**Background**

Builders of assembly and packing machines want to replace small air cylinders (25 mm bore) with electric ones, so that position, speed and force can be set from the machine's control. They need a light-load electric cylinder with its servo motor folded back alongside the cylinder. It presses, clamps and moves light parts. We expect to make 800 a year. It is a middle-priced product: cost matters, but not ahead of reliable running.

**Goals**

- Usable stroke of 50 mm, the standard stroke of the air cylinders replaced.
- Push and pull 600 N, and travel at 80 mm/s or more.
- Hold a hanging load of 300 N with the power off.
- Lost motion at the rod of 0.1 mm at most on reversal.
- 2,000 km of travel at a mean force of 200 N.
- Take a side force of 15 N at the tip of the rod thread. The machine guides anything heavier.
- Regreasing on the machine, without dismantling.

**Constraints**

- It stands on existing beds with four tapped M6 holes, 147.5 mm apart along the rod and 60 mm across. The rod axis is 32 mm above the bed.
- The load screws onto a male M12 x 1.25 thread.
- Magnetic cylinder switches drop into T-slots on both sides: mouth 5.5 mm, 6.5 mm wide inside, 5 mm deep.
- The machines have 200 V servo drives for 100 W motors, with an adjustable torque limit, and a 24 V supply.
- Without leads: at most 85 mm wide, 130 mm high above the bed, and 50 mm behind the centres of the rear foot holes.
- Mass at most 2.2 kg.
- Dry indoor factories with dust and light oil mist.

The designer's answer:

## 600 N from a 100 W drive

A 100 W motor at 3,000 rpm gives 100 / 314 = 0.32 N m. Without losses, a 2 mm lead turns that into 0.32 x 2π / 0.002 = 1,005 N, so 600 N needs 60 % overall efficiency. I expect about 75 %, or 750 N. Speed is 50 rev/s x 2 mm = 100 mm/s.

The motor can give 0.95 N m for seconds, which the bearings should not see. I set the drive's torque limit to 0.48 N m. At 90 % efficiency the rod then stalls at 0.48 x 2π / 0.002 x 0.9 = 1,360 N. That is the load case for every piece in the thrust path.

| Choice | Alternative | Why it loses |
|---|---|---|
| Ball screw 10 x 2 | Ball screw, 5 mm lead | 402 N even without losses |
| Ball screw 10 x 2 | Trapezoidal screw 10 x 2 | About 40 % efficient at friction 0.1: 400 N |
| Motor above the barrel | Motor beside it | 54 + 19 + 37.5 = 110.5 mm wide; 85 allowed |
| Toothed belt, 1:1 | Two 54 mm gears | (54 / 18.3)^4 = 76 times the inertia of a pulley of equal width and material; needs lubricant |
| Bearings inside the rear block | Own housing behind it | At least 23 mm more behind the feet: 68 mm; 50 allowed |

## Thrust that ends in the rear foot

Two angular-contact bearings, 8 x 22 x 7, back to back, hold the screw both ways. They take 1,450 N at a standstill, only 7 % above the stall load. Without losses that load would be 1,508 N, and belt pull comes on top. So the torque limit must come down before release; 600 N needs only 0.29 N m at 65 % efficiency. Their seat runs through the 20 mm block into its 8 mm spigot, which also centres the barrel. A threaded retainer clamps the outer rings and carries the push; the block's shoulder carries the pull.

The rolled screw is only 10 mm thick, so its shoulder on the 8 mm journal is narrow, and the ball groove runs out through it. About 14 mm² is left. A 12 mm steel collar spreads that load over the inner ring.

## A piston that fits between the feet

The foot spacing sets the barrel at 127.5 mm. Between the bumpers there is 103.5 mm. The stroke and 1 mm of overtravel at each end leave 51.5 mm for the piston. Guide rings, anti-turn shoes and magnet take 36 mm of that. With the nut's 20 mm body behind them they would need 56 mm, so the nut is sunk in the piston.

Two acetal shoes in barrel channels stop the piston turning. A rod with flats would do it too, but would need a shaped bush and seal. The shoes have 0.26 mm of play in the channels and 0.06 mm in their pockets. That costs 0.32 / 12.5 x 2 / 2π = 0.008 mm at the rod.

## Side force, dust and air

A 30 mm bronze bush guides the 16 mm rod. Fully out, the thread's tip is 102 mm ahead of the bush: 15 N x 102 mm = 1,530 N mm, or 5 MPa in the 16 / 11 mm tube. The rod end's 10 mm neck, 37.5 mm behind the tip, sees 6 MPa. An acetal ring steadies the screw's tip inside the rod.

The seal's outer lip scrapes off dust and its inner lip keeps grease in. Each stroke moves 201 mm² x 50 mm = 10 cm³ of air, which passes through a breather in the barrel. With the breather out and the rod in, a grease needle reaches a funnel in the piston that feeds the nut.

## Belt room behind the plate

Two 20-tooth 3M pulleys at 54 mm centres take a 168 mm belt: 2 x 54 + 60. It carries 0.32 / 0.00955 = 34 N, and 50 N at the torque limit. The motor moves in slots to tension it. Only the motor pulley has flanges, so the slack belt slides off the screw's pulley.

## Pieces and how they are made

| Piece | Material | Process and what it asks |
|---|---|---|
| Barrel | 6063-T6 | Extruded, about 100 m a year; slots, channels and tapping holes all lie in one section |
| End blocks | 6061-T6 | Milled from bar; bearing and bush seats true to the spigots |
| Motor plate | 6061-T6 | Milled; all features from the belt side |
| Belt cover | A356 | Gravity die cast; 2.5° draft, half that in the screw notches. Milling would cut away about 70 % of the block |
| Rod | 304 | Thick tube, turned, ground, hard chromed |
| Rod end | 11SMnPb30 | Turned, flats milled, nickel-plated |
| Piston | 6061-T6 | Turned; pockets and flats milled |
| Retainer, collar, spacer, lock nut | 11SMnPb30 | Turned, blackened; square seats |
| Shoes, wear ring | Acetal | Milled, turned |
| Bumpers | Polyurethane | Die-cut from 4 mm sheet |

Aluminium is needed for the mass. The barrel holds 102 cm³; in steel it would add 0.53 kg and bring the cylinder to 2.3 kg.

Bought finished: motor with brake and encoder, ball screw and nut, bearings, pulleys, belt, bush, seal, breather, guide rings, magnet, plugs, warning label and fasteners.

## Order of assembly

1. Bearings, retainer and bumper go into the rear block.
2. On the bench, the piston gets its rings, magnet, screw and nut, then collar, wear ring, rod and rod end. Spanners on piston and rod end tighten both rod threads at once.
3. The journal goes through the bearings; spacer and lock nut clamp it.
4. The shoes go into their pockets and the barrel slides over them. Then comes the breather.
5. The front block, with seal, bush and bumper, slides over the rod end on a fitting cone. The jam nut follows.
6. Plate, motor, pulleys, belt and cover close the rear. The warning label is stuck on top of the front block.

## Check against the brief

| Target | Verdict |
|---|---|
| Stroke 50 mm | Met, with 1 mm spare at each end |
| 600 N | Met by calculation: 750 N at 75 % efficiency, 650 N at 65 % |
| 80 mm/s | Met: 100 mm/s |
| Hold 300 N | Met by calculation while the belt is whole, with a brake of 0.3 N m, to be named in the motor's order and tested; 300 x 2 / 2π = 95 N mm needed |
| Lost motion 0.1 mm | To be tested; the shoes use 0.008 mm |
| 2,000 km at 200 N | Nut: (2,400 / 200)³ x 2 km = 3,456 km. Bearings (thrust together with belt pull), belt, seal, bush and shoes to be tested |
| Side force 15 N | Strength met: 23 MPa in the neck with the stall thrust, against a yield of at least 200 MPa; bush wear to be tested |
| Regreasing in place | Met, through the breather's port |
| Bed, rod thread, switches | Met: 147.5 x 60 mm, axis at 32 mm; M12 x 1.25; T-slots to size. Switching by the magnet to be tested |
| Drive and supply | Met: 200 V, 100 W motor, 24 V brake. Open: which encoder the buyer's drives read |
| Width, height, room behind | Met: 75, 118 and 44.5 mm |
| 2.2 kg | Estimate 1.8 kg; to be weighed |
| Dust and oil mist | To be tested |
| Middle price | Not costed; quotes for 800 a year needed |

The trade-offs I accept:

- The drive's torque limit protects the bearings. Without it the rod could push about 2,700 N, so the manual must give the lowered setting.
- At a steady 750 N the nut lasts only (2,400 / 750)³ x 2 = 65 km. Full thrust is for pressing and clamping, not for the whole travel.
- The bumpers are for homing and slow overruns. The drive's travel limits must prevent hits at full speed.
- The slots allow 2.5 mm of belt take-up, but upwards the motor's washers meet the cover's corner posts after about 2.2 mm.

One hazard stays open: the brake sits on the motor, so a broken belt would drop a hanging load, with the power on or off. The machine itself must prop or catch such a load before anyone can reach under it. Before release, the manual must demand this too, as a yellow label of 28 x 18 mm does on top of the front block, where the motor does not hide it. Whether the buyer's machines can catch the load has still to be asked; if not, the screw needs its own brake.

design.py (build123d, millimetres) builds the pieces and their assembly, and ends with product, the parts list, where each made piece names the folder of its shop programs. Its other words: bodies: what moves as one, the first standing still; joins: how the copies of a body hold; joints: a tree, each at 0 in the pose drawn; holds_by: the pair that keeps a setting, or hand, or load; flexible: thin and springy; stops: copies that meet at the end of a range; couples: gears, screws, belts and cables; cables: drawn only; order: each copy with the way it comes from, and how far; show: about six seconds of the product at work; stands: false if it is held, hung or bolted down; mounted: what a wall, door or bench holds; comes_out: pulls right out; along: threaded on before the wire is fixed; in_place: wound, tied or threaded where it sits; carries: the load of its use; yearly: how many are made in a year; spec: the ratings, loads, sizes and flows of such a product; harnesses: wires and cables with their ends, holds and runs, cut to length. Part 1 of 2:

FILE: design.py
"""Size 25 electric cylinder with a folded 100 W servo motor: ball screw 10 x 2, stroke 50."""
from math import radians, sqrt, tan

from build123d import *


# Layout. Each piece is built with z along the rod and y up.
AXIS_HEIGHT, CENTRES = 32, 54
STROKE, OVERTRAVEL, LEAD = 50, 1, 2
EDGE, BREAK = 0.5, 0.3
PITCH, TAP_DRILL = {3: 0.5, 4: 0.7, 5: 0.8}, {3: 2.5, 4: 3.3, 5: 4.2}
CLEARANCE = {3: 3.4, 4: 4.5, 5: 5.5, 6: 6.6}
COUNTERBORE = {4: 8, 5: 9.5, 6: 11}
CAP_HEAD = {2.5: (4.5, 2), 3: (5.5, 2.5), 4: (7, 3), 5: (8.5, 4)}  # ISO 4762: head, key
FINE_PITCH = 1  # of the threads inside

# Barrel
BARREL_SIDE, BARREL_LENGTH, CORNER_R, BORE = 39, 127.5, 5, 25
GROOVE_OFFSET, GROOVE_WIDTH, GROOVE_VEE, GROOVE_R = 10, 4.4, 3, 1
SLOT_MOUTH, SLOT_LIP, SLOT_WIDTH, SLOT_DEPTH = 5.5, 1.2, 6.5, 5  # T-slot for cylinder switches
PROFILE_R = 0.4
CHANNEL_WIDTH, CHANNEL_SPAN, BORE_LEAD = 6.2, 31, 0.8
TIE_SQUARE, TIE_SCREW = 28, 5
TIE_LENGTH, TIE_SINK, TIE_TAP = 20, 12, 15  # screws deep in their counterbores

# End blocks
BLOCK_SIDE, BLOCK_LENGTH = 40, 20
FOOT_SPAN, FOOT_HEIGHT, FOOT_R = 75, 12, 3
FOOT_PITCH, FOOT_SCREW, FOOT_SINK = 60, 6, 6.5  # for ISO 4762 M6
SPIGOT_D, SPIGOT_LENGTH = BORE - 0.05, 8
BOSS_D, BOSS_LENGTH, BOSS_HOLE, BOSS_LIP = 30, 15, 18, 3
SEAL_D, SEAL_GROOVE, SEAL_WIDTH, SCRAPER = 22, 4.5, 4, 1.5  # rod seal with scraper 16 x 22 x 4 / 5.5
BUSH_SEAT, BUSH_LENGTH, BUSH_TIGHT = 20, 30, 0.04  # oil-filled bush, 16 H7 once pressed in
BUMPER_D, BUMPER_THICK, FRONT_BUMPER_HOLE, REAR_BUMPER_HOLE = 24, 4, 17, 13  # 90 Shore A, for homing and slow overruns
LABEL_WIDTH, LABEL_LENGTH, LABEL_THICK = 28, 18, 0.2  # on the flat top of the front block

# Fixed bearing of the screw: a matched pair, back to back, preloaded when its rings are clamped
BEARING_BORE, BEARING_D, BEARING_WIDTH = 8, 22, 7  # 708A pair of a size 8 support unit: Ca 4.4 kN, 1.45 kN at a standstill
INNER_RING_D, OUTER_RING_BORE = 12.5, 12.7
BEARING_START, RING_RELIEF_D, RING_RELIEF, COLLAR_HOLE = 10, 18.5, 0.5, 13
RETAINER_THREAD, RETAINER_LENGTH, RETAINER_NOSE_D, RETAINER_NOSE = 24, 9.5, 21.5, 4.5
RETAINER_TAP = BEARING_START - RETAINER_NOSE + 3 * FINE_PITCH  # the tap's lead lies wholly beyond the retainer's thread
SPANNER_CIRCLE, SPANNER_HOLE, SPANNER_DEPTH = 18, 2.5, 3
COLLAR_D, SPACER_BORE = 12, 8.1
LOCK_NUT_FLATS, LOCK_NUT_LENGTH, LOCK_SCREW, LOCK_SCREW_LENGTH, PAD_D, PAD_THICK = 16, 8, 3, 3, 2.3, 1
BEARING_END = BEARING_START + 2 * BEARING_WIDTH

# Rolled ball screw, bought with its ends and its nut finished to these sizes
SCREW_D, SCREW_LENGTH, JOURNAL_THREAD, STUB_D, STUB_LENGTH, TIP_D, TIP_LENGTH = 10, 100, 10, 6, 17, 5.95, 9
BALL_D, BALL_CIRCLE, TRACK_R, CIRCUITS, CIRCUIT_BALLS, NUT_BORE = 1.588, 10.2, 0.81, 3, 18, 10.6
NUT_SEAT, NUT_PLAY, NUT_LENGTH, NUT_SLOT, NUT_SLOT_DEPTH = 18, 0.02, 20, 2.5, 1.5  # seat H7
NUT_THREAD, NUT_NOSE, NUT_NECK_D, NUT_NECK = 16, 8, 14.5, 2
WEAR_RING_PLAY, WEAR_RING_BORE, WEAR_RING_LENGTH, AIR_GROOVE, AIR_GROOVE_DEPTH = 0.08, 6, 6, 2, 0.8
CLIP_GROOVE, CLIP_D, CLIP_THICK = 4, 9, 0.7  # DIN 6799

# Grease port on the barrel's far side, shut by the breather. With the rod drawn in, a needle nozzle reaches
# the piston's funnel, which feeds the ball nut; with the rod out, it reaches the bare screw and the bore.
PORT_ANGLE, PORT_THREAD, PORT_SEAT, PORT_SEAT_D = 25, 5, 18.5, 7.5
BREATHER_D, BREATHER_HEAD, BREATHER_LENGTH = 7, 1.5, 4.5
GREASE_AT, GREASE_HOLE, GREASE_FUNNEL, GREASE_GROOVE_D = 8, 2, 3.5, 19.5

# Stations along the rod, from the rear block's back face, with the rod drawn in
FRONT_X = BLOCK_LENGTH + BARREL_LENGTH
BOSS_X = FRONT_X + BLOCK_LENGTH + BOSS_LENGTH
REAR_STOP_X = BLOCK_LENGTH + SPIGOT_LENGTH + BUMPER_THICK
FRONT_STOP_X = FRONT_X - SPIGOT_LENGTH - BUMPER_THICK
TRACK_X = BLOCK_LENGTH + SPIGOT_LENGTH
TIP_X = TRACK_X + SCREW_LENGTH
CLIP_X = TIP_X + WEAR_RING_LENGTH + 0.1
PISTON_X = REAR_STOP_X + OVERTRAVEL
ROD_X = PISTON_X + NUT_LENGTH + NUT_NOSE
ROD_END_X, JAM_NUT_X = 184, 200.5
PORT = Pos(0, 0, PISTON_X + GREASE_AT - BLOCK_LENGTH) * Rot(0, 0, PORT_ANGLE) * Rot(0, 90, 0) * Pos(0, 0, PORT_SEAT)  # on the barrel, z outward

# Piston: the ball nut is sunk flush in its rear end, and both meet the bumper
PISTON_D, PISTON_LENGTH, PISTON_TAP = 24.4, FRONT_STOP_X - STROKE - OVERTRAVEL - PISTON_X, 40
PISTON_FLATS, PISTON_FLAT_LENGTH = 22, 7
MAGNET_D, MAGNET_SEAT, MAGNET_WIDTH, MAGNET_START = 24, 21, 4, 37.5
GUIDE_D, GUIDE_SEAT, GUIDE_WIDTH, GUIDE_STARTS, GROOVE_PLAY = 24.92, 22, 5, (12.5, 43.5), 0.2
SHOE_LENGTH, SHOE_WIDTH, SHOE_HEIGHT, SHOE_PLAY, SHOE_FLOOR, SHOE_AT = 15, 6, 5.5, 0.06, 9.5, 28.5
PISTON_GROOVES = sorted([(MAGNET_START, MAGNET_WIDTH + GROOVE_PLAY, MAGNET_SEAT), *[(z, GUIDE_WIDTH + GROOVE_PLAY, GUIDE_SEAT) for z in GUIDE_STARTS]])

# Rod
ROD_SIZE, ROD_BORE, ROD_THREAD_LENGTH, THREAD_CHAMFER = 16, 11, 17, 0.7  # bore, reamed H7 for the wear ring, and thread
ROD_D, ROD_LENGTH = ROD_SIZE - 0.1, ROD_END_X - ROD_X  # as ground: the chrome adds 0.04
WEAR_RING_D = ROD_BORE - WEAR_RING_PLAY
TAIL_THREAD, TAIL_LENGTH, TAIL_TAP = 12, 15, 18
END_LENGTH, END_FLATS, END_FLAT_LENGTH = 12.5, 14, 8
STUD_THREAD, STUD_PITCH, STUD_LENGTH, STUD_CHAMFER = 12, 1.25, 25, 1  # rod thread M12 x 1.25
NECK_D, RELIEF = 10, 2.5  # thread run-outs
JAM_NUT_FLATS, JAM_NUT_THICK = 18, 6  # ISO 4035

# Motor plate and belt cover
PLATE_WIDTH, PLATE_HEIGHT, PLATE_THICK, PLATE_R, PLATE_BELOW = 54, 108, 8, 2, 25
PLATE_MIDDLE = PLATE_HEIGHT / 2 - PLATE_BELOW
PLATE_HOLE, PLATE_CIRCLE, PLATE_SCREW, PLATE_SCREW_LENGTH, PLATE_SINK, PLATE_TAP, PLATE_DRILL = 20, 32, 4, 12, 4.5, 10, 13
TAKE_UP, TAKE_UP_WIDTH = 2.5, 4.5
PILOT_SLOT = 30.1
COVER_DEPTH, COVER_CROWN, COVER_R, COVER_INSET = 26.5, 1, 3, 5.5
COVER_DRAFT = 2.5  # for the die
NOTCH_R, NOTCH_FLOOR, COVER_SCREW = 3.5, 16, 3
COVER_SCREW_LENGTH = 22  # screws in the notches
COVER_WALL, POCKET_R, POCKET_FLOOR_R, POCKET_STEPS = 3, 2.2, 1, ((3.2, 12.5), (6, 22.5))  # corner boss radius and depth of each step

# Belt drive: 3M, 20 teeth, belt 168 x 9. Only the motor's pulley has flanges, so the slackened belt slides off the screw's.
TEETH, PULLEY_D, TOOTH_GAP, TOOTH_DEPTH, TOOTH_R, TEETH_WIDTH = 20, 18.34, 2, 1.2, 0.3, 12
HUB_D, HUB_LENGTH, PULLEY_X, FLANGE_THICK = 22, 7.5, -8.5, 1
HUB_SLIT, HUB_SCREW, HUB_SCREW_LENGTH, HUB_SCREW_OFFSET, HUB_SCREW_SEAT = 0.8, 3, 10, 6.8, 3
BELT_PITCH, BELT_WIDTH, BELT_BACK, BELT_TOOTH, SHAFT_FLAT = 3, 9, 1.2, 1.7, 0.5
GAP_RADIUS = PULLEY_D / 2 - TOOTH_DEPTH + TOOTH_GAP / 2
HUB_CLAMP = Pos(0, -HUB_SCREW_OFFSET, (HUB_LENGTH - HUB_SLIT) / 2) * Rot(0, 90, 0)  # on a pulley, in the slit, z toward the screw's head

# Servo motor, 38 frame: pilot 30, four plain holes 3.4 on a circle of 45, shaft 8 x 25
MOTOR_SIDE, MOTOR_R, MOTOR_FLANGE, MOTOR_SQUARE = 38, 3, 6, 45 / sqrt(2)
PILOT_D, PILOT_LENGTH, SHAFT_D, SHAFT_LENGTH = 30, 3, 8, 25
MOTOR_SCREW, MOTOR_SCREW_LENGTH, WASHER_D, WASHER_BORE, WASHER_THICK = 3, 20, 9, 3.2, 0.8
MOTOR_NUT_FLATS, MOTOR_NUT_HEX, MOTOR_NUT_HEIGHT = 5.5, 2.4, 4  # ISO 10511
FLUTE, FLUTE_END, BRAKE_START, CAP_START, CAP_END, MOTOR_LENGTH, SEAM = 6.4, 52.5, 62.5, 98, 120, 122, 0.3
DOME_D, DOME_FLAT, DOME_STEP, CAP_SCREW_AT = 36, 23, 0.5, (10.2, 16.5)
TOWER_WIDTH, TOWER_SIDE = 23, [(0, 98.5), (24, 98.5), (31.5, 111.5), (24.5, 122), (0, 122)]
TOWER_SEAMS = [(28.9, 115.4), (MOTOR_SIDE / 2, MOTOR_LENGTH)]
HOOD_START, HOOD_BEND, HOOD_END, HOOD_SCREW_AT = 41, 59, 85, 52
HOOD_WIDTH, HOOD_TOP_WIDTH, HOOD_SKIRT, HOOD_TOP, HOOD_TAIL = 27, 20.5, 23, 32, 25
POWER_OUTLET, OUTLET_D, OUTLET_DEPTH, ENCODER_OUTLET, OUTLET_TILT = 25.5, 7, 12, (27.75, 105), 30

# Plugs on the motor's leads
PIN_PITCH, PLUG_RIM, PLUG_HEIGHT, SILO, SILO_HEIGHT, LATCH_RIB, RIM_GAP = 4.2, 1.4, 14.5, 3.7, 9.2, 2.2, 6
POWER_PLUG_AT, BRAKE_PLUG_AT, ENCODER_PLUG_AT = (28.5, 0, 164), (28.5, -10, 164), (99.5, 0, 154.5)


def square(side):
    return [(x * side / 2, y * side / 2) for x, y in ((1, 1), (-1, 1), (-1, -1), (1, -1))]


TIE_HOLES = square(TIE_SQUARE)
PLATE_HOLES = [(x * PLATE_CIRCLE / 2, y * PLATE_CIRCLE / 2) for x, y in ((1, 0), (0, 1), (-1, 0), (0, -1))]
MOTOR_HOLES = [(x, CENTRES + y) for x, y in square(MOTOR_SQUARE)]
COVER_HOLES = [(x * (PLATE_WIDTH / 2 - COVER_INSET), PLATE_MIDDLE + y * (PLATE_HEIGHT / 2 - COVER_INSET)) for x, y in square(2)]
PLATE_CORNERS = [(x * PLATE_WIDTH / 2, PLATE_MIDDLE + y * PLATE_HEIGHT / 2) for x, y in square(2)]
UP, DOWN = (Align.CENTER, Align.CENTER, Align.MIN), (Align.CENTER, Align.CENTER, Align.MAX)


def half_section(*corners):
    """The face to revolve about z, from (diameter, z) corners."""
    with BuildSketch(Plane.XZ) as section:
        Polygon(*[(d / 2, z) for d, z in corners], align=None)
    return section.sketch


def make_ring(outside, bore, length, edge=0):
    with BuildPart() as ring:
        Cylinder(outside / 2, length, align=UP)
        if edge:
            chamfer(ring.edges().filter_by(GeomType.CIRCLE), edge)
        Hole(bore / 2)
    return ring.part


def barrel_section(bore=BORE):
    half = BARREL_SIDE / 2
    with BuildSketch() as groove:
        Polygon((0, -GROOVE_WIDTH / 2), (0, GROOVE_WIDTH / 2), (-GROOVE_VEE, 0), align=None)
        fillet(groove.vertices().sort_by(Axis.X)[0], GROOVE_R)
    with BuildSketch() as section:
        RectangleRounded(BARREL_SIDE, BARREL_SIDE, CORNER_R)
        with PolarLocations(half, 4), Locations((0, GROOVE_OFFSET), (0, -GROOVE_OFFSET)):
            add(groove.sketch, mode=Mode.SUBTRACT)
        with PolarLocations(half, 2):
            Rectangle(2 * SLOT_DEPTH - 1, SLOT_MOUTH, mode=Mode.SUBTRACT)
        with PolarLocations(half - (SLOT_LIP + SLOT_DEPTH) / 2, 2):
            RectangleRounded(SLOT_DEPTH - SLOT_LIP, SLOT_WIDTH, PROFILE_R, mode=Mode.SUBTRACT)
        Circle(bore / 2, mode=Mode.SUBTRACT)
        RectangleRounded(CHANNEL_WIDTH, CHANNEL_SPAN, PROFILE_R, mode=Mode.SUBTRACT)
        with Locations(TIE_HOLES):
            Circle(TAP_DRILL[TIE_SCREW] / 2, mode=Mode.SUBTRACT)
    return section.sketch


def make_barrel():
    with BuildPart() as barrel:
        extrude(barrel_section(), BARREL_LENGTH)
        with Locations((0, 0, 0), (0, 0, BARREL_LENGTH)), Locations(TIE_HOLES):
            Cylinder(TIE_SCREW / 2, 2 * TIE_TAP, mode=Mode.SUBTRACT)
        with Locations(Plane.XY, Plane.YX.offset(-BARREL_LENGTH)):
            Cone(BORE / 2 + BORE_LEAD, BORE / 2 - BORE_LEAD, 2 * BORE_LEAD, align=UP, mode=Mode.SUBTRACT)
        with Locations(PORT):
            Cylinder(PORT_SEAT_D / 2, BORE, align=UP, mode=Mode.SUBTRACT)
            Cylinder(PORT_THREAD / 2, PORT_SEAT, align=DOWN, mode=Mode.SUBTRACT)
    return barrel.part


def block_outline():
    with BuildSketch() as outline:
        RectangleRounded(BLOCK_SIDE, BLOCK_SIDE, CORNER_R)
        with Locations((0, -AXIS_HEIGHT)):
            Rectangle(BLOCK_SIDE, AXIS_HEIGHT, align=(Align.CENTER, Align.MIN))
            Rectangle(FOOT_SPAN, FOOT_HEIGHT, align=(Align.CENTER, Align.MIN))
        fillet(outline.vertices().group_by(Axis.Y)[1].sort_by(Axis.X)[1:-1], FOOT_R)
    return outline.sketch


def end_block():
    """What both blocks share: outer face at z = 0, spigot toward +z."""
    with BuildPart() as block:
        extrude(block_outline(), BLOCK_LENGTH)
        Cylinder(SPIGOT_D / 2, BLOCK_LENGTH + SPIGOT_LENGTH, align=UP)
        chamfer(block.edges().sort_by(Axis.Z)[-1], EDGE)
        with Locations(Plane.YX), Locations(TIE_HOLES):
            CounterBoreHole(CLEARANCE[TIE_SCREW] / 2, COUNTERBORE[TIE_SCREW] / 2, TIE_SINK, BLOCK_LENGTH)
        with Locations(Plane((0, FOOT_HEIGHT - AXIS_HEIGHT, BLOCK_LENGTH / 2), (1, 0, 0), (0, 1, 0))), GridLocations(FOOT_PITCH, 0, 2, 1):
            CounterBoreHole(CLEARANCE[FOOT_SCREW] / 2, COUNTERBORE[FOOT_SCREW] / 2, FOOT_SINK, FOOT_HEIGHT)
    return block.part


def make_front_block():
    inner = BLOCK_LENGTH + SPIGOT_LENGTH
    with BuildPart() as block:
        add(end_block())
        Cylinder(BOSS_D / 2, BOSS_LENGTH, align=DOWN)
        chamfer(block.edges().sort_by(Axis.Z)[0], EDGE)
        Hole(BOSS_HOLE / 2)
        with Locations((0, 0, inner)):
            Hole(BUSH_SEAT / 2, BUSH_LENGTH)
        with Locations((0, 0, BOSS_LIP - BOSS_LENGTH)):
            Cylinder(SEAL_D / 2, SEAL_GROOVE, align=UP, mode=Mode.SUBTRACT)
    return block.part


def make_rear_block():
    with BuildPart() as block:
        add(end_block())
        Hole(COLLAR_HOLE / 2)
        for d, depth in ((RETAINER_THREAD, RETAINER_TAP), (RETAINER_THREAD - FINE_PITCH, BEARING_START), (BEARING_D, BEARING_END), (RING_RELIEF_D, BEARING_END + RING_RELIEF)):
            Cylinder(d / 2, depth, align=UP, mode=Mode.SUBTRACT)
        with Locations((0, 0, BEARING_START)):
            Cone(BEARING_D / 2 + BREAK, BEARING_D / 2 - BREAK, 2 * BREAK, align=UP, mode=Mode.SUBTRACT)
        with Locations(PLATE_HOLES):
            Cylinder(PLATE_SCREW / 2, PLATE_TAP, align=UP, mode=Mode.SUBTRACT)
            Cylinder(TAP_DRILL[PLATE_SCREW] / 2, PLATE_DRILL, align=UP, mode=Mode.SUBTRACT)
    return block.part


def plate_outline():
    with BuildSketch() as outline:
        with Locations((0, PLATE_MIDDLE)):
            RectangleRounded(PLATE_WIDTH, PLATE_HEIGHT, PLATE_R)
    return outline.sketch


def make_motor_plate():
    """The belt side is at z = 0."""
    with BuildPart() as plate:
        with BuildSketch():
            add(plate_outline())
            Circle(PLATE_HOLE / 2, mode=Mode.SUBTRACT)
            with Locations((0, CENTRES)):
                SlotCenterToCenter(2 * TAKE_UP, PILOT_SLOT, rotation=90, mode=Mode.SUBTRACT)
            with Locations(MOTOR_HOLES):
                SlotCenterToCenter(2 * TAKE_UP, TAKE_UP_WIDTH, rotation=90, mode=Mode.SUBTRACT)
            with Locations(COVER_HOLES):
                Circle(COVER_SCREW / 2, mode=Mode.SUBTRACT)
        extrude(amount=-PLATE_THICK)
        with Locations(PLATE_HOLES):
            CounterBoreHole(CLEARANCE[PLATE_SCREW] / 2, COUNTERBORE[PLATE_SCREW] / 2, PLATE_SINK)
    return plate.part


def pocket_mouth(boss_r):
    with BuildSketch() as mouth:
        with Locations((0, PLATE_MIDDLE)):
            Rectangle(PLATE_WIDTH - 2 * COVER_WALL, PLATE_HEIGHT - 2 * COVER_WALL)
        with Locations(PLATE_CORNERS):
            RectangleRounded(2 * (COVER_INSET + boss_r), 2 * (COVER_INSET + boss_r), boss_r, mode=Mode.SUBTRACT)
        fillet(mouth.edges().sort_by(SortBy.LENGTH)[-4:].vertices(), POCKET_R)
    return mouth.sketch


def cover_pocket(boss_r, depth):
    with BuildPart() as pocket:
        extrude(pocket_mouth(boss_r), depth)
        draft(pocket.faces().filter_by(Axis.Z, reverse=True), Plane.XY, COVER_DRAFT)
        fillet(pocket.faces().sort_by(Axis.Z)[-1].edges(), POCKET_FLOOR_R)
    return pocket.part


def cover_casting():
    """The rim is at z = 0, the crowned back toward +z."""
    low, high, side, notch = -PLATE_BELOW, PLATE_HEIGHT - PLATE_BELOW, COVER_DEPTH - COVER_CROWN, 2 * (COVER_INSET + NOTCH_R)
    with BuildPart() as cover:
        with BuildSketch(), Locations((0, PLATE_MIDDLE)):
            Rectangle(PLATE_WIDTH, PLATE_HEIGHT)
        extrude(amount=2 * COVER_DEPTH, taper=COVER_DRAFT)
        with BuildSketch(Plane.YZ):
            with BuildLine():
                Polyline((low, side), (low, 0), (high, 0), (high, side))
                ThreePointArc((high, side), (PLATE_MIDDLE, COVER_DEPTH), (low, side))
            make_face()
        extrude(amount=PLATE_WIDTH, both=True, mode=Mode.INTERSECT)
        fillet(cover.faces().sort_by(Axis.Z)[-1].edges(), COVER_R)
        with BuildSketch(Plane.XY.offset(NOTCH_FLOOR)), Locations(PLATE_CORNERS):
            RectangleRounded(notch, notch, NOTCH_R)
        extrude(amount=COVER_DEPTH, taper=-COVER_DRAFT / 2, mode=Mode.SUBTRACT)
        fillet(cover.edges().group_by(Axis.Z)[1], PLATE_R)
        add([cover_pocket(*step) for step in POCKET_STEPS], mode=Mode.SUBTRACT)
    return cover.part


def make_belt_cover():
    with BuildPart() as cover:
        add(cover_casting())
        with Locations(COVER_HOLES):
            Hole(CLEARANCE[COVER_SCREW] / 2)
    return cover.part


def make_rod():
    with BuildPart() as rod:
        revolve(half_section((ROD_BORE, 0), (NUT_THREAD - 2 * THREAD_CHAMFER, 0), (NUT_THREAD, THREAD_CHAMFER), (NUT_THREAD, ROD_THREAD_LENGTH), (ROD_D, ROD_THREAD_LENGTH),
                             (ROD_D, ROD_LENGTH - BREAK), (ROD_D - 2 * BREAK, ROD_LENGTH), (ROD_BORE, ROD_LENGTH)), Axis.Z)
        with Locations((0, 0, ROD_LENGTH)):
            Hole(TAIL_THREAD / 2, TAIL_TAP)
    return rod.part


def make_rod_end():
    """The face that seats on the rod is at z = 0."""
    tip, flat_end = END_LENGTH + STUD_LENGTH, END_LENGTH - END_FLAT_LENGTH
    with BuildPart() as end:
        revolve(half_section(
            (0, -TAIL_LENGTH), (TAIL_THREAD - 2 * STUD_CHAMFER, -TAIL_LENGTH), (TAIL_THREAD, STUD_CHAMFER - TAIL_LENGTH), (TAIL_THREAD, -RELIEF), (NECK_D, -RELIEF), (NECK_D, 0),
            (ROD_D - 2 * BREAK, 0), (ROD_D, BREAK), (ROD_D, END_LENGTH - BREAK), (ROD_D - 2 * BREAK, END_LENGTH), (NECK_D, END_LENGTH), (NECK_D, END_LENGTH + RELIEF), (STUD_THREAD, END_LENGTH + RELIEF),
            (STUD_THREAD, tip - STUD_CHAMFER), (STUD_THREAD - 2 * STUD_CHAMFER, tip), (0, tip)), Axis.Z)
        with BuildSketch(Plane.XZ):
            Polygon((END_FLATS / 2, END_LENGTH), (END_FLATS / 2, flat_end), (END_FLATS / 2 + 2, flat_end - 2), (END_FLATS / 2 + 2, END_LENGTH), align=None)
            mirror(about=Plane.YZ)
        extrude(amount=ROD_SIZE, both=True, mode=Mode.SUBTRACT)
    return end.part


def make_piston():
    """The rear face is at z = 0."""
    with BuildPart() as piston:
        revolve(half_section((NUT_SEAT + 2 * BREAK, 0), (PISTON_D - 2 * BREAK, 0), (PISTON_D, BREAK), (PISTON_D, PISTON_LENGTH - BREAK), (PISTON_D - 2 * BREAK, PISTON_LENGTH),
                             (ROD_SIZE, PISTON_LENGTH), (NUT_THREAD, NUT_LENGTH), (NUT_SEAT, NUT_LENGTH), (NUT_SEAT, BREAK)), Axis.Z)
        for z, width, root in PISTON_GROOVES:
            with Locations((0, 0, z)):
                add(make_ring(BORE, root, width), mode=Mode.SUBTRACT)
        with BuildSketch(*[Plane((0, way * SHOE_FLOOR, SHOE_AT), (0, 0, 1), (0, way, 0)) for way in (1, -1)]):
            SlotOverall(SHOE_LENGTH, SHOE_WIDTH)
        extrude(amount=SHOE_HEIGHT, mode=Mode.SUBTRACT)
        with PolarLocations(PISTON_FLATS / 2, 2, 90):
            Box(PISTON_D, PISTON_D, PISTON_FLAT_LENGTH, align=(Align.MIN, Align.CENTER, Align.MIN), mode=Mode.SUBTRACT)
        with Locations((0, 0, GREASE_AT)):
            Cylinder(GREASE_GROOVE_D / 2, GREASE_HOLE + 1, mode=Mode.SUBTRACT)
            with Locations(Rot(0, 0, PORT_ANGLE) * Rot(0, 90, 0) * Pos(0, 0, PISTON_D / 2)):
                CounterSinkHole(GREASE_HOLE / 2, GREASE_FUNNEL / 2, PISTON_D / 2, 90)
    return piston.part


def make_guide_shoe():
    with BuildPart() as shoe:
        with BuildSketch():
            SlotOverall(SHOE_LENGTH - SHOE_PLAY, SHOE_WIDTH - SHOE_PLAY)
        extrude(amount=SHOE_HEIGHT)
    return shoe.part


def make_split_ring(outside, bore, width):
    with BuildPart() as ring:
        add(make_ring(outside, bore, width, BREAK))
        with Locations((bore / 2, 0, width / 2)):
            Box(width, 1, bore, rotation=(30, 0, 0), mode=Mode.SUBTRACT)
    return ring.part


def make_rod_bush():
    return make_ring(BUSH_SEAT + BUSH_TIGHT, ROD_SIZE, BUSH_LENGTH, EDGE)


def make_wear_ring():
    """The groove lets the hollow rod breathe."""
    with BuildPart() as ring:
        add(make_ring(WEAR_RING_D, WEAR_RING_BORE, WEAR_RING_LENGTH, EDGE))
        with Locations((WEAR_RING_D / 2, 0, 0)):
            Box(2 * AIR_GROOVE_DEPTH, AIR_GROOVE, WEAR_RING_LENGTH, align=UP, mode=Mode.SUBTRACT)
    return ring.part


def make_spacer():
    return make_ring(COLLAR_D, SPACER_BORE, BEARING_START)


def make_collar():
    return make_ring(COLLAR_D, SPACER_BORE, TRACK_X - BEARING_END)


def make_front_bumper():
    return make_ring(BUMPER_D, FRONT_BUMPER_HOLE, BUMPER_THICK)


def make_rear_bumper():
    return make_ring(BUMPER_D, REAR_BUMPER_HOLE, BUMPER_THICK)


def make_bearing_retainer():
    """The spanner face is at z = 0; the nose presses the outer rings."""
    nose = RETAINER_LENGTH - RETAINER_NOSE
    with BuildPart() as retainer:
        revolve(half_section((COLLAR_HOLE, 0), (RETAINER_THREAD - 2 * EDGE, 0), (RETAINER_THREAD, EDGE), (RETAINER_THREAD, nose - EDGE), (RETAINER_THREAD - 2 * EDGE, nose), (RETAINER_NOSE_D, nose),
                             (RETAINER_NOSE_D, RETAINER_LENGTH), (RING_RELIEF_D, RETAINER_LENGTH), (RING_RELIEF_D, RETAINER_LENGTH - EDGE), (COLLAR_HOLE, RETAINER_LENGTH - EDGE)), Axis.Z)
        with PolarLocations(SPANNER_CIRCLE / 2, 2):
            Cylinder(SPANNER_HOLE / 2, SPANNER_DEPTH, align=UP, mode=Mode.SUBTRACT)
    return retainer.part


def make_lock_nut():
    with BuildPart() as nut:
        with BuildSketch():
            RegularPolygon(LOCK_NUT_FLATS / sqrt(3), 6)
        extrude(amount=LOCK_NUT_LENGTH)
        Hole(BEARING_BORE / 2)
        with Locations((0, 0, LOCK_NUT_LENGTH / 2)):
            Cylinder(LOCK_SCREW / 2, LOCK_NUT_FLATS, rotation=(-90, 0, 0), align=UP, mode=Mode.SUBTRACT)
    return nut.part


def make_pulley(bore, flanged=False):
    """The end of the clamp hub is at z = 0; the bore has a flat, as the shaft has."""
    with BuildPart() as wheel:
        Cylinder(HUB_D / 2, HUB_LENGTH, align=UP)
        with Locations((0, 0, HUB_LENGTH)):
            Box(HUB_SLIT, HUB_D, HUB_LENGTH, align=(Align.CENTER, Align.MAX, Align.MAX), mode=Mode.SUBTRACT)
            Box(HUB_D, HUB_D, HUB_SLIT, align=(Align.CENTER, Align.MAX, Align.MAX), mode=Mode.SUBTRACT)
        with Locations(HUB_CLAMP):
            Cylinder(HUB_SCREW / 2, HUB_D, align=DOWN, mode=Mode.SUBTRACT)
            Cylinder(CLEARANCE[HUB_SCREW] / 2, HUB_D, align=UP, mode=Mode.SUBTRACT)
            with Locations((0, 0, HUB_SCREW_SEAT)):
                Cylinder(CAP_HEAD[HUB_SCREW][0] / 2 + 0.15, HUB_D, align=UP, mode=Mode.SUBTRACT)
        with BuildSketch(Plane.XY.offset(HUB_LENGTH)) as teeth:
            Circle(PULLEY_D / 2)
            with PolarLocations(GAP_RADIUS, TEETH):
                Circle(TOOTH_GAP / 2, mode=Mode.SUBTRACT)
            fillet(teeth.vertices(), TOOTH_R)
        extrude(amount=TEETH_WIDTH)
        if flanged:
            flange = half_section((0, 0), (HUB_D, 0), (HUB_D, FLANGE_THICK / 2), (PULLEY_D + 0.2, FLANGE_THICK), (0, FLANGE_THICK))
            for side in (Plane.XY.offset(HUB_LENGTH), Plane.YX.offset(-HUB_LENGTH - TEETH_WIDTH)):
                revolve(side * flange, Axis.Z)
        with BuildSketch():
            Circle(bore / 2)
            split(bisect_by=Plane.XZ.offset(SHAFT_FLAT - bore / 2))
        extrude(amount=HUB_LENGTH + TEETH_WIDTH, mode=Mode.SUBTRACT)
    return wheel.part


def make_belt():
    with BuildPart() as belt:
        with BuildSketch(), Locations((0, CENTRES / 2)):
            SlotCenterToCenter(CENTRES, PULLEY_D + 2 * BELT_BACK, rotation=90)
            SlotCenterToCenter(CENTRES, PULLEY_D, rotation=90, mode=Mode.SUBTRACT)
            with GridLocations(2 * GAP_RADIUS, BELT_PITCH, 2, CENTRES // BELT_PITCH - 1):
                Circle(BELT_TOOTH / 2)
            with PolarLocations(CENTRES / 2, 2, 90), PolarLocations(GAP_RADIUS, TEETH // 2 + 1, -90, 180, endpoint=True):
                Circle(BELT_TOOTH / 2)
        extrude(amount=BELT_WIDTH)
    return belt.part


def make_ball_screw():
    """Built in place: z = 0 is the rear block's back face."""
    stub_end, groove, tip_end = PULLEY_X - STUB_LENGTH, CLIP_X + CLIP_THICK + 0.05, TIP_X + TIP_LENGTH
    with BuildPart() as screw:
        revolve(half_section((0, stub_end), (STUB_D - 2 * EDGE, stub_end), (STUB_D, stub_end + EDGE), (STUB_D, PULLEY_X), (BEARING_BORE - 2 * EDGE, PULLEY_X), (BEARING_BORE, PULLEY_X + EDGE),
                             (BEARING_BORE, TRACK_X), (SCREW_D, TRACK_X), (SCREW_D, TIP_X), (TIP_D, TIP_X), (TIP_D, CLIP_X), (CLIP_GROOVE, CLIP_X), (CLIP_GROOVE, groove), (TIP_D, groove),
                             (TIP_D, tip_end - EDGE), (TIP_D - 2 * EDGE, tip_end), (0, tip_end)), Axis.Z)
        with Locations((0, STUB_D / 2 - SHAFT_FLAT, PULLEY_X)):
            Box(STUB_D, STUB_D, STUB_LENGTH, align=(Align.CENTER, Align.MIN, Align.MAX), mode=Mode.SUBTRACT)
        with BuildPart(mode=Mode.PRIVATE) as track:
            with BuildSketch(Plane.XZ), Locations((BALL_CIRCLE / 2, 0)):
                Circle(TRACK_R)
            sweep(path=Edge.make_helix(LEAD, LEAD, BALL_CIRCLE / 2), is_frenet=True)
        with Locations([(0, 0, TRACK_X + k * LEAD) for k in range(-1, SCREW_LENGTH // LEAD + 1)]):
            add(track.part, mode=Mode.SUBTRACT)
    return screw.part


def make_ball_nut():
    """The tail, slotted for a face spanner, is at z = 0."""
    with BuildPart() as nut:
        Cylinder((NUT_SEAT - NUT_PLAY) / 2, NUT_LENGTH, align=UP)
        with Locations((0, 0, NUT_LENGTH + NUT_NOSE)):
            Cylinder(NUT_NECK_D / 2, NUT_NOSE, align=DOWN)
            Cylinder(NUT_THREAD / 2, NUT_NOSE - NUT_NECK, align=DOWN)
        Box(NUT_SEAT, NUT_SLOT, NUT_SLOT_DEPTH, align=UP, mode=Mode.SUBTRACT)
        Hole(NUT_BORE / 2)
        with Locations((0, 0, GREASE_AT)):
            Cylinder(GREASE_HOLE / 2, NUT_SEAT, rotation=(-90, 0, 0), align=UP, mode=Mode.SUBTRACT)
        circuits = [(0, 0, TRACK_X - PISTON_X + 4 * LEAD * (k + 1)) for k in range(CIRCUITS)]
        with Locations(circuits), Locations([Rot(0, 0, 360 * k / CIRCUIT_BALLS) * Pos(BALL_CIRCLE / 2, 0, LEAD * k / CIRCUIT_BALLS) for k in range(CIRCUIT_BALLS)]):
            Sphere(BALL_D / 2)
    return nut.part


def make_rod_seal():
    """As moulded: the scraper points outward, toward +z, and the inner lip keeps the grease in."""
    lip, neck = ROD_SIZE - 0.5, BOSS_HOLE - 0.1
    with BuildPart() as seal:
        revolve(half_section((lip, SCRAPER), (lip + 0.7, SCRAPER), (neck, 0), (SEAL_D, 0), (SEAL_D + 0.3, -SEAL_WIDTH), (SEAL_D - 1.6, -SEAL_WIDTH), ((ROD_SIZE + SEAL_D) / 2, -SEAL_WIDTH / 2),
                             (lip + 2, -SEAL_WIDTH), (ROD_SIZE + 0.2, -SEAL_WIDTH), (lip, EDGE - SEAL_WIDTH), (ROD_SIZE + 0.3, -EDGE)), Axis.Z)
    return seal.part


def make_breather():
    """Air passes through the hollow shank and the porous head."""
    with BuildPart() as plug:
        Cylinder(BREATHER_D / 2, BREATHER_HEAD, align=UP)
        with Locations((0, 0, BREATHER_HEAD)):
            Box(BREATHER_D, 1, BREATHER_HEAD, mode=Mode.SUBTRACT)
        Cylinder(PORT_THREAD / 2, BREATHER_LENGTH, align=DOWN)
        Cylinder(PORT_THREAD / 4, BREATHER_LENGTH, align=DOWN, mode=Mode.SUBTRACT)
    return plug.part


def pan_head():
    with BuildPart() as head:
        Cylinder(2.4, 0.5, align=UP)
        Cylinder(2, 2, align=UP)
        fillet(head.edges().sort_by(Axis.Z)[-1], 0.8)
        with Locations((0, 0, 2)):
            Box(0.6, 5, 1.4, mode=Mode.SUBTRACT)
    return head.part


def fluted_section():
    """The motor's square with its corners hollowed out for screw heads."""
    with BuildSketch() as section:
        Rectangle(MOTOR_SIDE, MOTOR_SIDE)
        with Locations(square(MOTOR_SIDE)):
            RectangleRounded(2 * FLUTE, 2 * FLUTE, MOTOR_R + 0.3, mode=Mode.SUBTRACT)
        fillet([v for v in section.vertices() if max(abs(v.X), abs(v.Y)) > MOTOR_SIDE / 2 - 0.01], 1.5)
    return section.sketch


def lead_cover():
    top = MOTOR_SIDE / 2 - SEAM
    with BuildPart() as hood:
        with BuildSketch(Plane.XY.offset(HOOD_START)):
            Polygon((0, top), (HOOD_WIDTH / 2, top), (HOOD_WIDTH / 2, HOOD_SKIRT), (HOOD_TOP_WIDTH / 2, HOOD_TOP), (0, HOOD_TOP), align=None)
            mirror(about=Plane.YZ)
        extrude(amount=HOOD_END - HOOD_START)
        fillet(hood.edges().filter_by(Axis.Z).group_by(Axis.Y)[-1], 1)
        with BuildSketch(Plane.YZ) as side:
            Polygon((top, HOOD_START), (HOOD_TOP, HOOD_START), (HOOD_TOP, HOOD_BEND), (HOOD_TAIL, HOOD_END), (top, HOOD_END), align=None)
            fillet(side.vertices().group_by(Axis.Y)[-1].sort_by(Axis.X)[-1], 1)
        extrude(amount=HOOD_WIDTH, both=True, mode=Mode.INTERSECT)
        with Locations((0, POWER_OUTLET, HOOD_START)):
            Cylinder(OUTLET_D / 2, OUTLET_DEPTH, align=UP, mode=Mode.SUBTRACT)
        seat = Plane((0, HOOD_SKIRT, HOOD_SCREW_AT), (1, 0, 0), (0, 1, 0))
        with BuildSketch(seat), GridLocations(HOOD_WIDTH, 0, 2, 1):
            SlotOverall(11, 6)
        extrude(amount=HOOD_TOP, mode=Mode.SUBTRACT)
        with Locations(seat), GridLocations(HOOD_WIDTH - 5, 0, 2, 1):
            add(pan_head())
    return hood.part


def encoder_cap():
    ridge = TOWER_SIDE[2][0]
    with BuildPart() as cap:
        extrude(Plane.XY.offset(CAP_START) * fluted_section(), CAP_END - CAP_START)
        with BuildSketch(Plane.XZ):
            with BuildLine():
                Polyline((DOME_D / 2, CAP_END + DOME_STEP), (DOME_D / 2, CAP_END), (0, CAP_END), (0, MOTOR_LENGTH), (DOME_FLAT / 2, MOTOR_LENGTH))
                TangentArc((DOME_FLAT / 2, MOTOR_LENGTH), (DOME_D / 2, CAP_END + DOME_STEP), tangent=(1, -0.1))
            make_face()
        revolve(axis=Axis.Z)
        with BuildSketch(Plane.YZ) as side:
            Polygon(*TOWER_SIDE, align=None)
            fillet(side.vertices().sort_by(Axis.X)[2:], 1.5)
            with Locations(TOWER_SEAMS):
                Rectangle(SEAM, 2 * SEAM, mode=Mode.SUBTRACT)
        extrude(amount=TOWER_WIDTH / 2, both=True)
        with BuildSketch(Plane.XY.offset(CAP_START)):
            Polygon((TOWER_WIDTH / 2, ridge - 3), (TOWER_WIDTH / 2, ridge), (TOWER_WIDTH / 2 - 1.5, ridge), align=None)
            mirror(about=Plane.YZ)
        extrude(amount=MOTOR_LENGTH, mode=Mode.SUBTRACT)
        with Locations((0, 0, CAP_END)), PolarLocations(0, 4), Locations(CAP_SCREW_AT):
            Cylinder(2.5, MOTOR_LENGTH - CAP_END, align=UP, mode=Mode.SUBTRACT)
            add(pan_head())
        with Locations(Pos(0, *ENCODER_OUTLET) * Rot(-90 - OUTLET_TILT, 0, 0)), GridLocations(TOWER_WIDTH - 7, 0, 2, 1):
            add(pan_head())
    return cap.part


def make_servo_motor():
    """The mounting face is at z = 0."""
    with BuildPart() as motor:
        for start, end in ((0, MOTOR_FLANGE), (FLUTE_END, CAP_START)):
            with BuildSketch(Plane.XY.offset(start)):
                RectangleRounded(MOTOR_SIDE, MOTOR_SIDE, MOTOR_R)
            extrude(amount=end - start)
        extrude(fluted_section(), FLUTE_END)
        with BuildSketch(*[Plane.XY.offset(z - SEAM) for z in (BRAKE_START, CAP_START)]):
            Rectangle(MOTOR_SIDE, MOTOR_SIDE)
            RectangleRounded(MOTOR_SIDE - 2 * SEAM, MOTOR_SIDE - 2 * SEAM, MOTOR_R - SEAM, mode=Mode.SUBTRACT)
        extrude(amount=SEAM, mode=Mode.SUBTRACT)
        Cylinder(PILOT_D / 2, PILOT_LENGTH, align=DOWN)
        Cylinder(SHAFT_D / 2 + 0.03, 2 * MOTOR_FLANGE, mode=Mode.SUBTRACT)
        with Locations(square(MOTOR_SQUARE)):
            Cylinder(CLEARANCE[MOTOR_SCREW] / 2, MOTOR_FLANGE, align=UP, mode=Mode.SUBTRACT)
        with Locations([(x, y, CAP_START + 1) for x, y in square(MOTOR_SQUARE)]):
            Cylinder(MOTOR_R, 1, align=DOWN)
            add(make_cap_screw(2.5, 2))
        add([lead_cover(), encoder_cap()])
    return motor.part


def make_motor_shaft():
    with BuildPart() as shaft:
        with Locations((0, 0, MOTOR_FLANGE)):
            Cylinder(SHAFT_D / 2, MOTOR_FLANGE + SHAFT_LENGTH, align=DOWN)
        with Locations((0, SHAFT_D / 2 - SHAFT_FLAT, -PILOT_LENGTH - 2)):
            Box(SHAFT_D, SHAFT_D, SHAFT_LENGTH, align=(Align.CENTER, Align.MIN, Align.MAX), mode=Mode.SUBTRACT)
    return shaft.part


def make_plug(columns, rows):
    """A latching plug, upright, with its wire side at z = 0 and the latch toward +x. The small ones have a rib on the latch, the large one a gap in the rim."""
    length, width = columns * PIN_PITCH + PLUG_RIM, rows * PIN_PITCH + PLUG_RIM
    with BuildPart() as plug:
        Box(length, width, PLUG_HEIGHT, align=UP)
        Box(length + PLUG_RIM, width, 1, align=UP)
        with GridLocations(PIN_PITCH, PIN_PITCH, columns, rows):
            Box(SILO, SILO, PLUG_HEIGHT + SILO_HEIGHT, align=UP)
            with Locations((0, 0, PLUG_HEIGHT + SILO_HEIGHT)):
                Hole(SILO / 2 - 0.5, SILO_HEIGHT)
        with BuildPart(mode=Mode.PRIVATE) as latch:
            with BuildSketch(Plane.XZ):
                Polygon((0, -2), (1.6, -2), (2.4, -8), (4, -8), (4, -7), (3.2, -5.5), (2.8, 0), (2.8, 4), (2, 5), (0.6, 3.5), (0.6, 2.8), (1.6, 2.8), (1.6, -0.5), (0, -0.5), align=None)
            extrude(amount=2.8, both=True)
            with BuildSketch(Plane.YZ):
                Polygon((-2.8, -8), (2.8, -8), (2.8, 0), (1.6, 2.8), (1.6, 5), (-1.6, 5), (-1.6, 2.8), (-2.8, 0), align=None)
            extrude(amount=4, mode=Mode.INTERSECT)
            if rows < 3:
                with Locations((4, 0, -2.5)), GridLocations(0, LATCH_RIB + 2, 1, 2):
                    Box(3, 2, 7, mode=Mode.SUBTRACT)
        if rows == 3:
            with Locations((length / 2, 0, 0)):
                Box(PLUG_RIM, RIM_GAP, 1, align=(Align.MIN, Align.CENTER, Align.MIN), mode=Mode.SUBTRACT)
        with Locations((length / 2, 0, PLUG_HEIGHT)):
            add(latch.part)
    return plug.part


def make_cap_screw(d, length):
    head, key = CAP_HEAD[d]
    with BuildPart() as screw:
        Cylinder(head / 2, d, align=UP)
        chamfer(screw.edges().sort_by(Axis.Z)[-1], d / 10)
        Cylinder(d / 2, length, align=DOWN)
        with BuildSketch(Plane.XY.offset(d)):
            RegularPolygon(key / 2, 6, major_radius=False)
        extrude(amount=-0.55 * d, mode=Mode.SUBTRACT)
    return screw.part


def make_set_screw(d, length):
    with BuildPart() as screw:
        Cylinder(d / 2, length, align=DOWN)
        chamfer(screw.edges().sort_by(Axis.Z)[0], 0.12 * d)
        with BuildSketch():
            RegularPolygon(d / 4, 6, major_radius=False)
        extrude(amount=-d / 2, mode=Mode.SUBTRACT)
    return screw.part


def make_jam_nut():
    with BuildPart() as nut:
        with BuildSketch():
            RegularPolygon(JAM_NUT_FLATS / sqrt(3), 6)
        extrude(amount=JAM_NUT_THICK)
        revolve(half_section((STUD_THREAD, 0), (JAM_NUT_FLATS, 0), (JAM_NUT_FLATS + 4, 2 * tan(radians(30))), (JAM_NUT_FLATS + 4, JAM_NUT_THICK - 2 * tan(radians(30))),
                             (JAM_NUT_FLATS, JAM_NUT_THICK), (STUD_THREAD, JAM_NUT_THICK)), Axis.Z, mode=Mode.INTERSECT)
    return nut.part


def make_motor_nut():
    with BuildPart() as nut:
        with BuildSketch():
            RegularPolygon(MOTOR_NUT_FLATS / sqrt(3), 6)
        extrude(amount=MOTOR_NUT_HEX)
        Cylinder(MOTOR_NUT_FLATS / 2 - 0.15, MOTOR_NUT_HEIGHT, align=UP)
        Hole(MOTOR_SCREW / 2)
    return nut.part


def make_clip():
    with BuildPart() as clip:
        add(make_ring(CLIP_D, CLIP_GROOVE, CLIP_THICK))
        Box(CLIP_D, 0.85 * CLIP_GROOVE, CLIP_THICK, align=(Align.MIN, Align.CENTER, Align.MIN), mode=Mode.SUBTRACT)
    return clip.part


def fore(x, y=0, z=0):
    """A place measured from the rod's axis, with the piece's z toward the rod end."""
    return Plane((x, y, AXIS_HEIGHT + z), (0, 1, 0), (1, 0, 0)).location


def aft(x, y=0, z=0):
    """The same with the piece's z toward the belt cover."""
    return Plane((x, y, AXIS_HEIGHT + z), (0, -1, 0), (-1, 0, 0)).location

if __name__ == "__main__":
    tie_screw = make_cap_screw(TIE_SCREW, TIE_LENGTH)
    on_thread = aft(-LOCK_NUT_LENGTH / 2, 0, BEARING_BORE / 2) * Rot(-90, 0, 0)
    assembly = Compound(children=[
        fore(0) * make_rear_block(),  # Rear block-1
        fore(BLOCK_LENGTH) * make_barrel(),  # Barrel-1
        fore(BLOCK_LENGTH) * PORT * make_breather(),  # Breather-1
        aft(FRONT_X + BLOCK_LENGTH) * make_front_block(),  # Front block-1
        *[aft(TIE_SINK, y, z) * tie_screw for y, z in TIE_HOLES],  # Barrel screw
        *[fore(FRONT_X + BLOCK_LENGTH - TIE_SINK, y, z) * tie_screw for y, z in TIE_HOLES],  # Barrel screw
        fore(FRONT_X - SPIGOT_LENGTH) * make_rod_bush(),  # Rod bush-1
        fore(BOSS_X - BOSS_LIP) * make_rod_seal(),  # Rod seal-1
        fore(FRONT_STOP_X) * make_front_bumper(),  # Front bumper-1
        aft(REAR_STOP_X) * make_rear_bumper(),  # Rear bumper-1
        *[fore(BEARING_START + k * BEARING_WIDTH) * make_ring(BEARING_D, OUTER_RING_BORE, BEARING_WIDTH, BREAK) for k in range(2)],  # Bearing outer ring
        *[fore(BEARING_START + k * BEARING_WIDTH) * make_ring(INNER_RING_D, BEARING_BORE, BEARING_WIDTH) for k in range(2)],  # Bearing inner ring
        fore(BEARING_START - RETAINER_LENGTH) * make_bearing_retainer(),  # Bearing retainer-1
        fore(0) * make_ball_screw(),  # Ball screw-1
        fore(BEARING_END) * make_collar(),  # Collar-1
        fore(0) * make_spacer(),  # Spacer-1
        aft(0) * make_lock_nut(),  # Lock nut-1
        on_thread * Cylinder(PAD_D / 2, PAD_THICK, align=UP),  # Lock pad-1
        on_thread * Pos(0, 0, PAD_THICK + LOCK_SCREW_LENGTH) * make_set_screw(LOCK_SCREW, LOCK_SCREW_LENGTH),  # Lock screw-1
        fore(TIP_X) * make_wear_ring(),  # Wear ring-1
        fore(CLIP_X) * make_clip(),  # Clip-1
        fore(PISTON_X) * make_ball_nut(),  # Ball nut-1
        fore(PISTON_X) * make_piston(),  # Piston-1
        fore(PISTON_X + MAGNET_START + GROOVE_PLAY / 2) * make_split_ring(MAGNET_D, MAGNET_SEAT, MAGNET_WIDTH),  # Magnet-1
        *[fore(PISTON_X + z + GROOVE_PLAY / 2) * make_split_ring(GUIDE_D, GUIDE_SEAT, GUIDE_WIDTH) for z in GUIDE_STARTS],  # Guide ring
        *[Location((PISTON_X + SHOE_AT, 0, AXIS_HEIGHT), (turn, 0, 0)) * Pos(0, 0, SHOE_FLOOR) * make_guide_shoe() for turn in (0, 180)],  # Guide shoe
        fore(ROD_X) * make_rod(),  # Rod-1
        fore(ROD_END_X) * make_rod_end(),  # Rod end-1
        fore(JAM_NUT_X) * make_jam_nut(),  # Jam nut-1
        aft(-PLATE_THICK) * make_motor_plate(),  # Motor plate-1
        *[aft(PLATE_SINK - PLATE_THICK, y, z) * make_cap_screw(PLATE_SCREW, PLATE_SCREW_LENGTH) for y, z in PLATE_HOLES],  # Plate screw
        fore(0, 0, CENTRES) * make_servo_motor(),  # Servo motor-1
        fore(0, 0, CENTRES) * make_motor_shaft(),  # Motor shaft-1
        *[aft(-PLATE_THICK, y, z) * make_ring(WASHER_D, WASHER_BORE, WASHER_THICK) for y, z in MOTOR_HOLES],  # Washer
        *[fore(MOTOR_FLANGE, y, z) * make_cap_screw(MOTOR_SCREW, MOTOR_SCREW_LENGTH) for y, z in MOTOR_HOLES],  # Motor screw
        *[aft(-PLATE_THICK - WASHER_THICK, y, z) * make_motor_nut() for y, z in MOTOR_HOLES],  # Motor nut
        aft(PULLEY_X, 0, CENTRES) * make_pulley(SHAFT_D, flanged=True),  # Motor pulley-1
        aft(PULLEY_X) * make_pulley(STUB_D),  # Screw pulley-1
        *[aft(PULLEY_X, 0, z) * HUB_CLAMP * Pos(0, 0, HUB_SCREW_SEAT) * make_cap_screw(HUB_SCREW, HUB_SCREW_LENGTH) for z in (CENTRES, 0)],  # Hub screw
        aft(PULLEY_X - HUB_LENGTH - (TEETH_WIDTH - BELT_WIDTH) / 2) * make_belt(),  # Belt-1
        aft(-PLATE_THICK) * make_belt_cover(),  # Belt cover-1
        *[aft(-PLATE_THICK - NOTCH_FLOOR, y, z) * make_cap_screw(COVER_SCREW, COVER_SCREW_LENGTH) for y, z in COVER_HOLES],  # Cover screw
        fore(FRONT_X + BLOCK_LENGTH / 2, 0, BLOCK_SIDE / 2) * Box(LABEL_WIDTH, LABEL_THICK, LABEL_LENGTH, align=(Align.CENTER, Align.MIN, Align.CENTER)),  # Warning label-1
        Location(POWER_PLUG_AT) * make_plug(2, 2),  # Power plug-1
        Location(BRAKE_PLUG_AT) * make_plug(2, 1),  # Brake plug-1
        Location(ENCODER_PLUG_AT) * make_plug(3, 3),  # Encoder plug-1
    ])


def copies(name, first, last):
    return [f"{name}-{k}" for k in range(first, last + 1)]


def made(folder, material, finish, *threads):
    return {"folder": folder, "material": material, "finish": finish, **({"threads": list(threads)} if threads else {})}


def thread(male, d, pitch, start, end, on=Location()):
    return {"male": male, "d": d, "pitch": pitch, "from": list((on * Pos(0, 0, start)).position), "to": list((on * Pos(0, 0, end)).position)}


def clamp_pulley(kind):
    return {"bought": f"timing pulley 3M, {TEETH} teeth, for belt {BELT_WIDTH}, clamp hub, {kind}", "material": "aluminium", "finish": "aluminium",
            "threads": [thread(False, HUB_SCREW, PITCH[HUB_SCREW], -HUB_SLIT / 2, HUB_SCREW_SEAT - HUB_SCREW_LENGTH - 1, HUB_CLAMP)]}


def put(names, way, travel):
    return {"put": names, "from": way, "travel": travel}


def plug_end(name, ways, at):
    return {"on": f"{name} plug-1", "drawn": f"{name} plug-1", "by": f"Mini-Fit {ways}", "at": at, "out": [0, 0, -1]}


def under(point, drop):
    return [point[0], point[1], point[2] - drop]


MOTOR_CORES = [("U", "red"), ("V", "white"), ("W", "black"), ("PE", "green-yellow")]
ENCODER_CORES = [("BAT+", "red"), ("BAT-", "pink"), ("DATA+", "blue"), ("DATA-", "violet"), ("+5V", "white"), ("0V", "black"), ("FG", "screen")]
# The thrust is for pressing and clamping. The nut's life goes by the mean force over the travel: 65 km at 750 N, 1,000 km at 300 N, 3,400 km at 200 N.
THRUST, SIDE_LOAD = 750, 20  # N; a load that hangs on the brake alone is 350 N at most
TORQUE, PEAK_TORQUE = 320, 950  # N mm, without end and for seconds; the drive's torque limit is set to 480, which stalls the rod at 1,360 N
ALLOY, FREE_STEEL, ACETAL = "aluminium 6061-T6", "free-cutting steel 11SMnPb30", "acetal (POM)"
MOTOR = "AC servo motor 200 V 100 W 0.32 Nm 3000 rpm with 24 V holding brake and encoder"
BALL_SCREW = "ball screw 10 x 2 C7 with threaded-nose ball nut, Ca 2.4 kN, C0a 5.6 kN, hardened, ends finished"
BEARING = "angular-contact ball bearing 708A-2RZ DB 8x22x7, 30 degrees, sealed and greased, matched pair with light preload"
FORE, AFT, ABOVE = [1, 0, 0], [-1, 0, 0], [0, 0, 1]
ON_AXIS, MOTOR_HEIGHT, TURN = [0, 0, AXIS_HEIGHT], AXIS_HEIGHT + CENTRES, 360 / LEAD
TRAVEL = [-OVERTRAVEL, STROKE + OVERTRAVEL]

product = {
    "name": "Electric cylinder with folded servo motor",
    "yearly": 800,
    "pieces": {
        "Barrel": made("barrel", "aluminium 6063-T6", "aluminium"),
        "Front block": made("front_block", ALLOY, "aluminium"),
        "Rear block": made("rear_block", ALLOY, "aluminium", thread(False, RETAINER_THREAD, FINE_PITCH, 0, RETAINER_TAP)),
        "Motor plate": made("motor_plate", ALLOY, "aluminium"),
        "Belt cover": made("belt_cover", "aluminium A356", "#c3c8dc paint"),
        "Rod": made("rod", "stainless steel 304", "chrome", thread(True, NUT_THREAD, FINE_PITCH, 0, ROD_THREAD_LENGTH), thread(False, TAIL_THREAD, FINE_PITCH, ROD_LENGTH, ROD_LENGTH - TAIL_TAP)),
        "Rod end": made("rod_end", FREE_STEEL, "nickel", thread(True, TAIL_THREAD, FINE_PITCH, -RELIEF, -TAIL_LENGTH), thread(True, STUD_THREAD, STUD_PITCH, END_LENGTH + RELIEF, END_LENGTH + STUD_LENGTH)),
        "Piston": made("piston", ALLOY, "aluminium", thread(False, NUT_THREAD, FINE_PITCH, NUT_LENGTH, PISTON_TAP)),
        "Guide shoe": made("guide_shoe", ACETAL, "white plastic"),
        "Wear ring": made("wear_ring", ACETAL, "white plastic"),
        "Front bumper": made("front_bumper", "rubber PU", "#b5622d rubber"),
        "Rear bumper": made("rear_bumper", "rubber PU", "#b5622d rubber"),
        "Bearing retainer": made("bearing_retainer", FREE_STEEL, "blackened steel", thread(True, RETAINER_THREAD, FINE_PITCH, 0, RETAINER_LENGTH - RETAINER_NOSE)),
        "Collar": made("collar", FREE_STEEL, "blackened steel"),
        "Spacer": made("spacer", FREE_STEEL, "blackened steel"),
        "Lock nut": made("lock_nut", FREE_STEEL, "blackened steel", thread(False, BEARING_BORE, FINE_PITCH, 0, LOCK_NUT_LENGTH)),
        "Motor pulley": clamp_pulley(f"D-bore {SHAFT_D}, two flanges"),
        "Screw pulley": clamp_pulley(f"D-bore {STUB_D}, no flanges"),
        "Servo motor": {"bought": MOTOR, "material": "aluminium", "finish": "#b9b9ab paint", "grams": 620},
        "Motor shaft": {"bought": MOTOR, "material": "steel", "finish": "steel"},
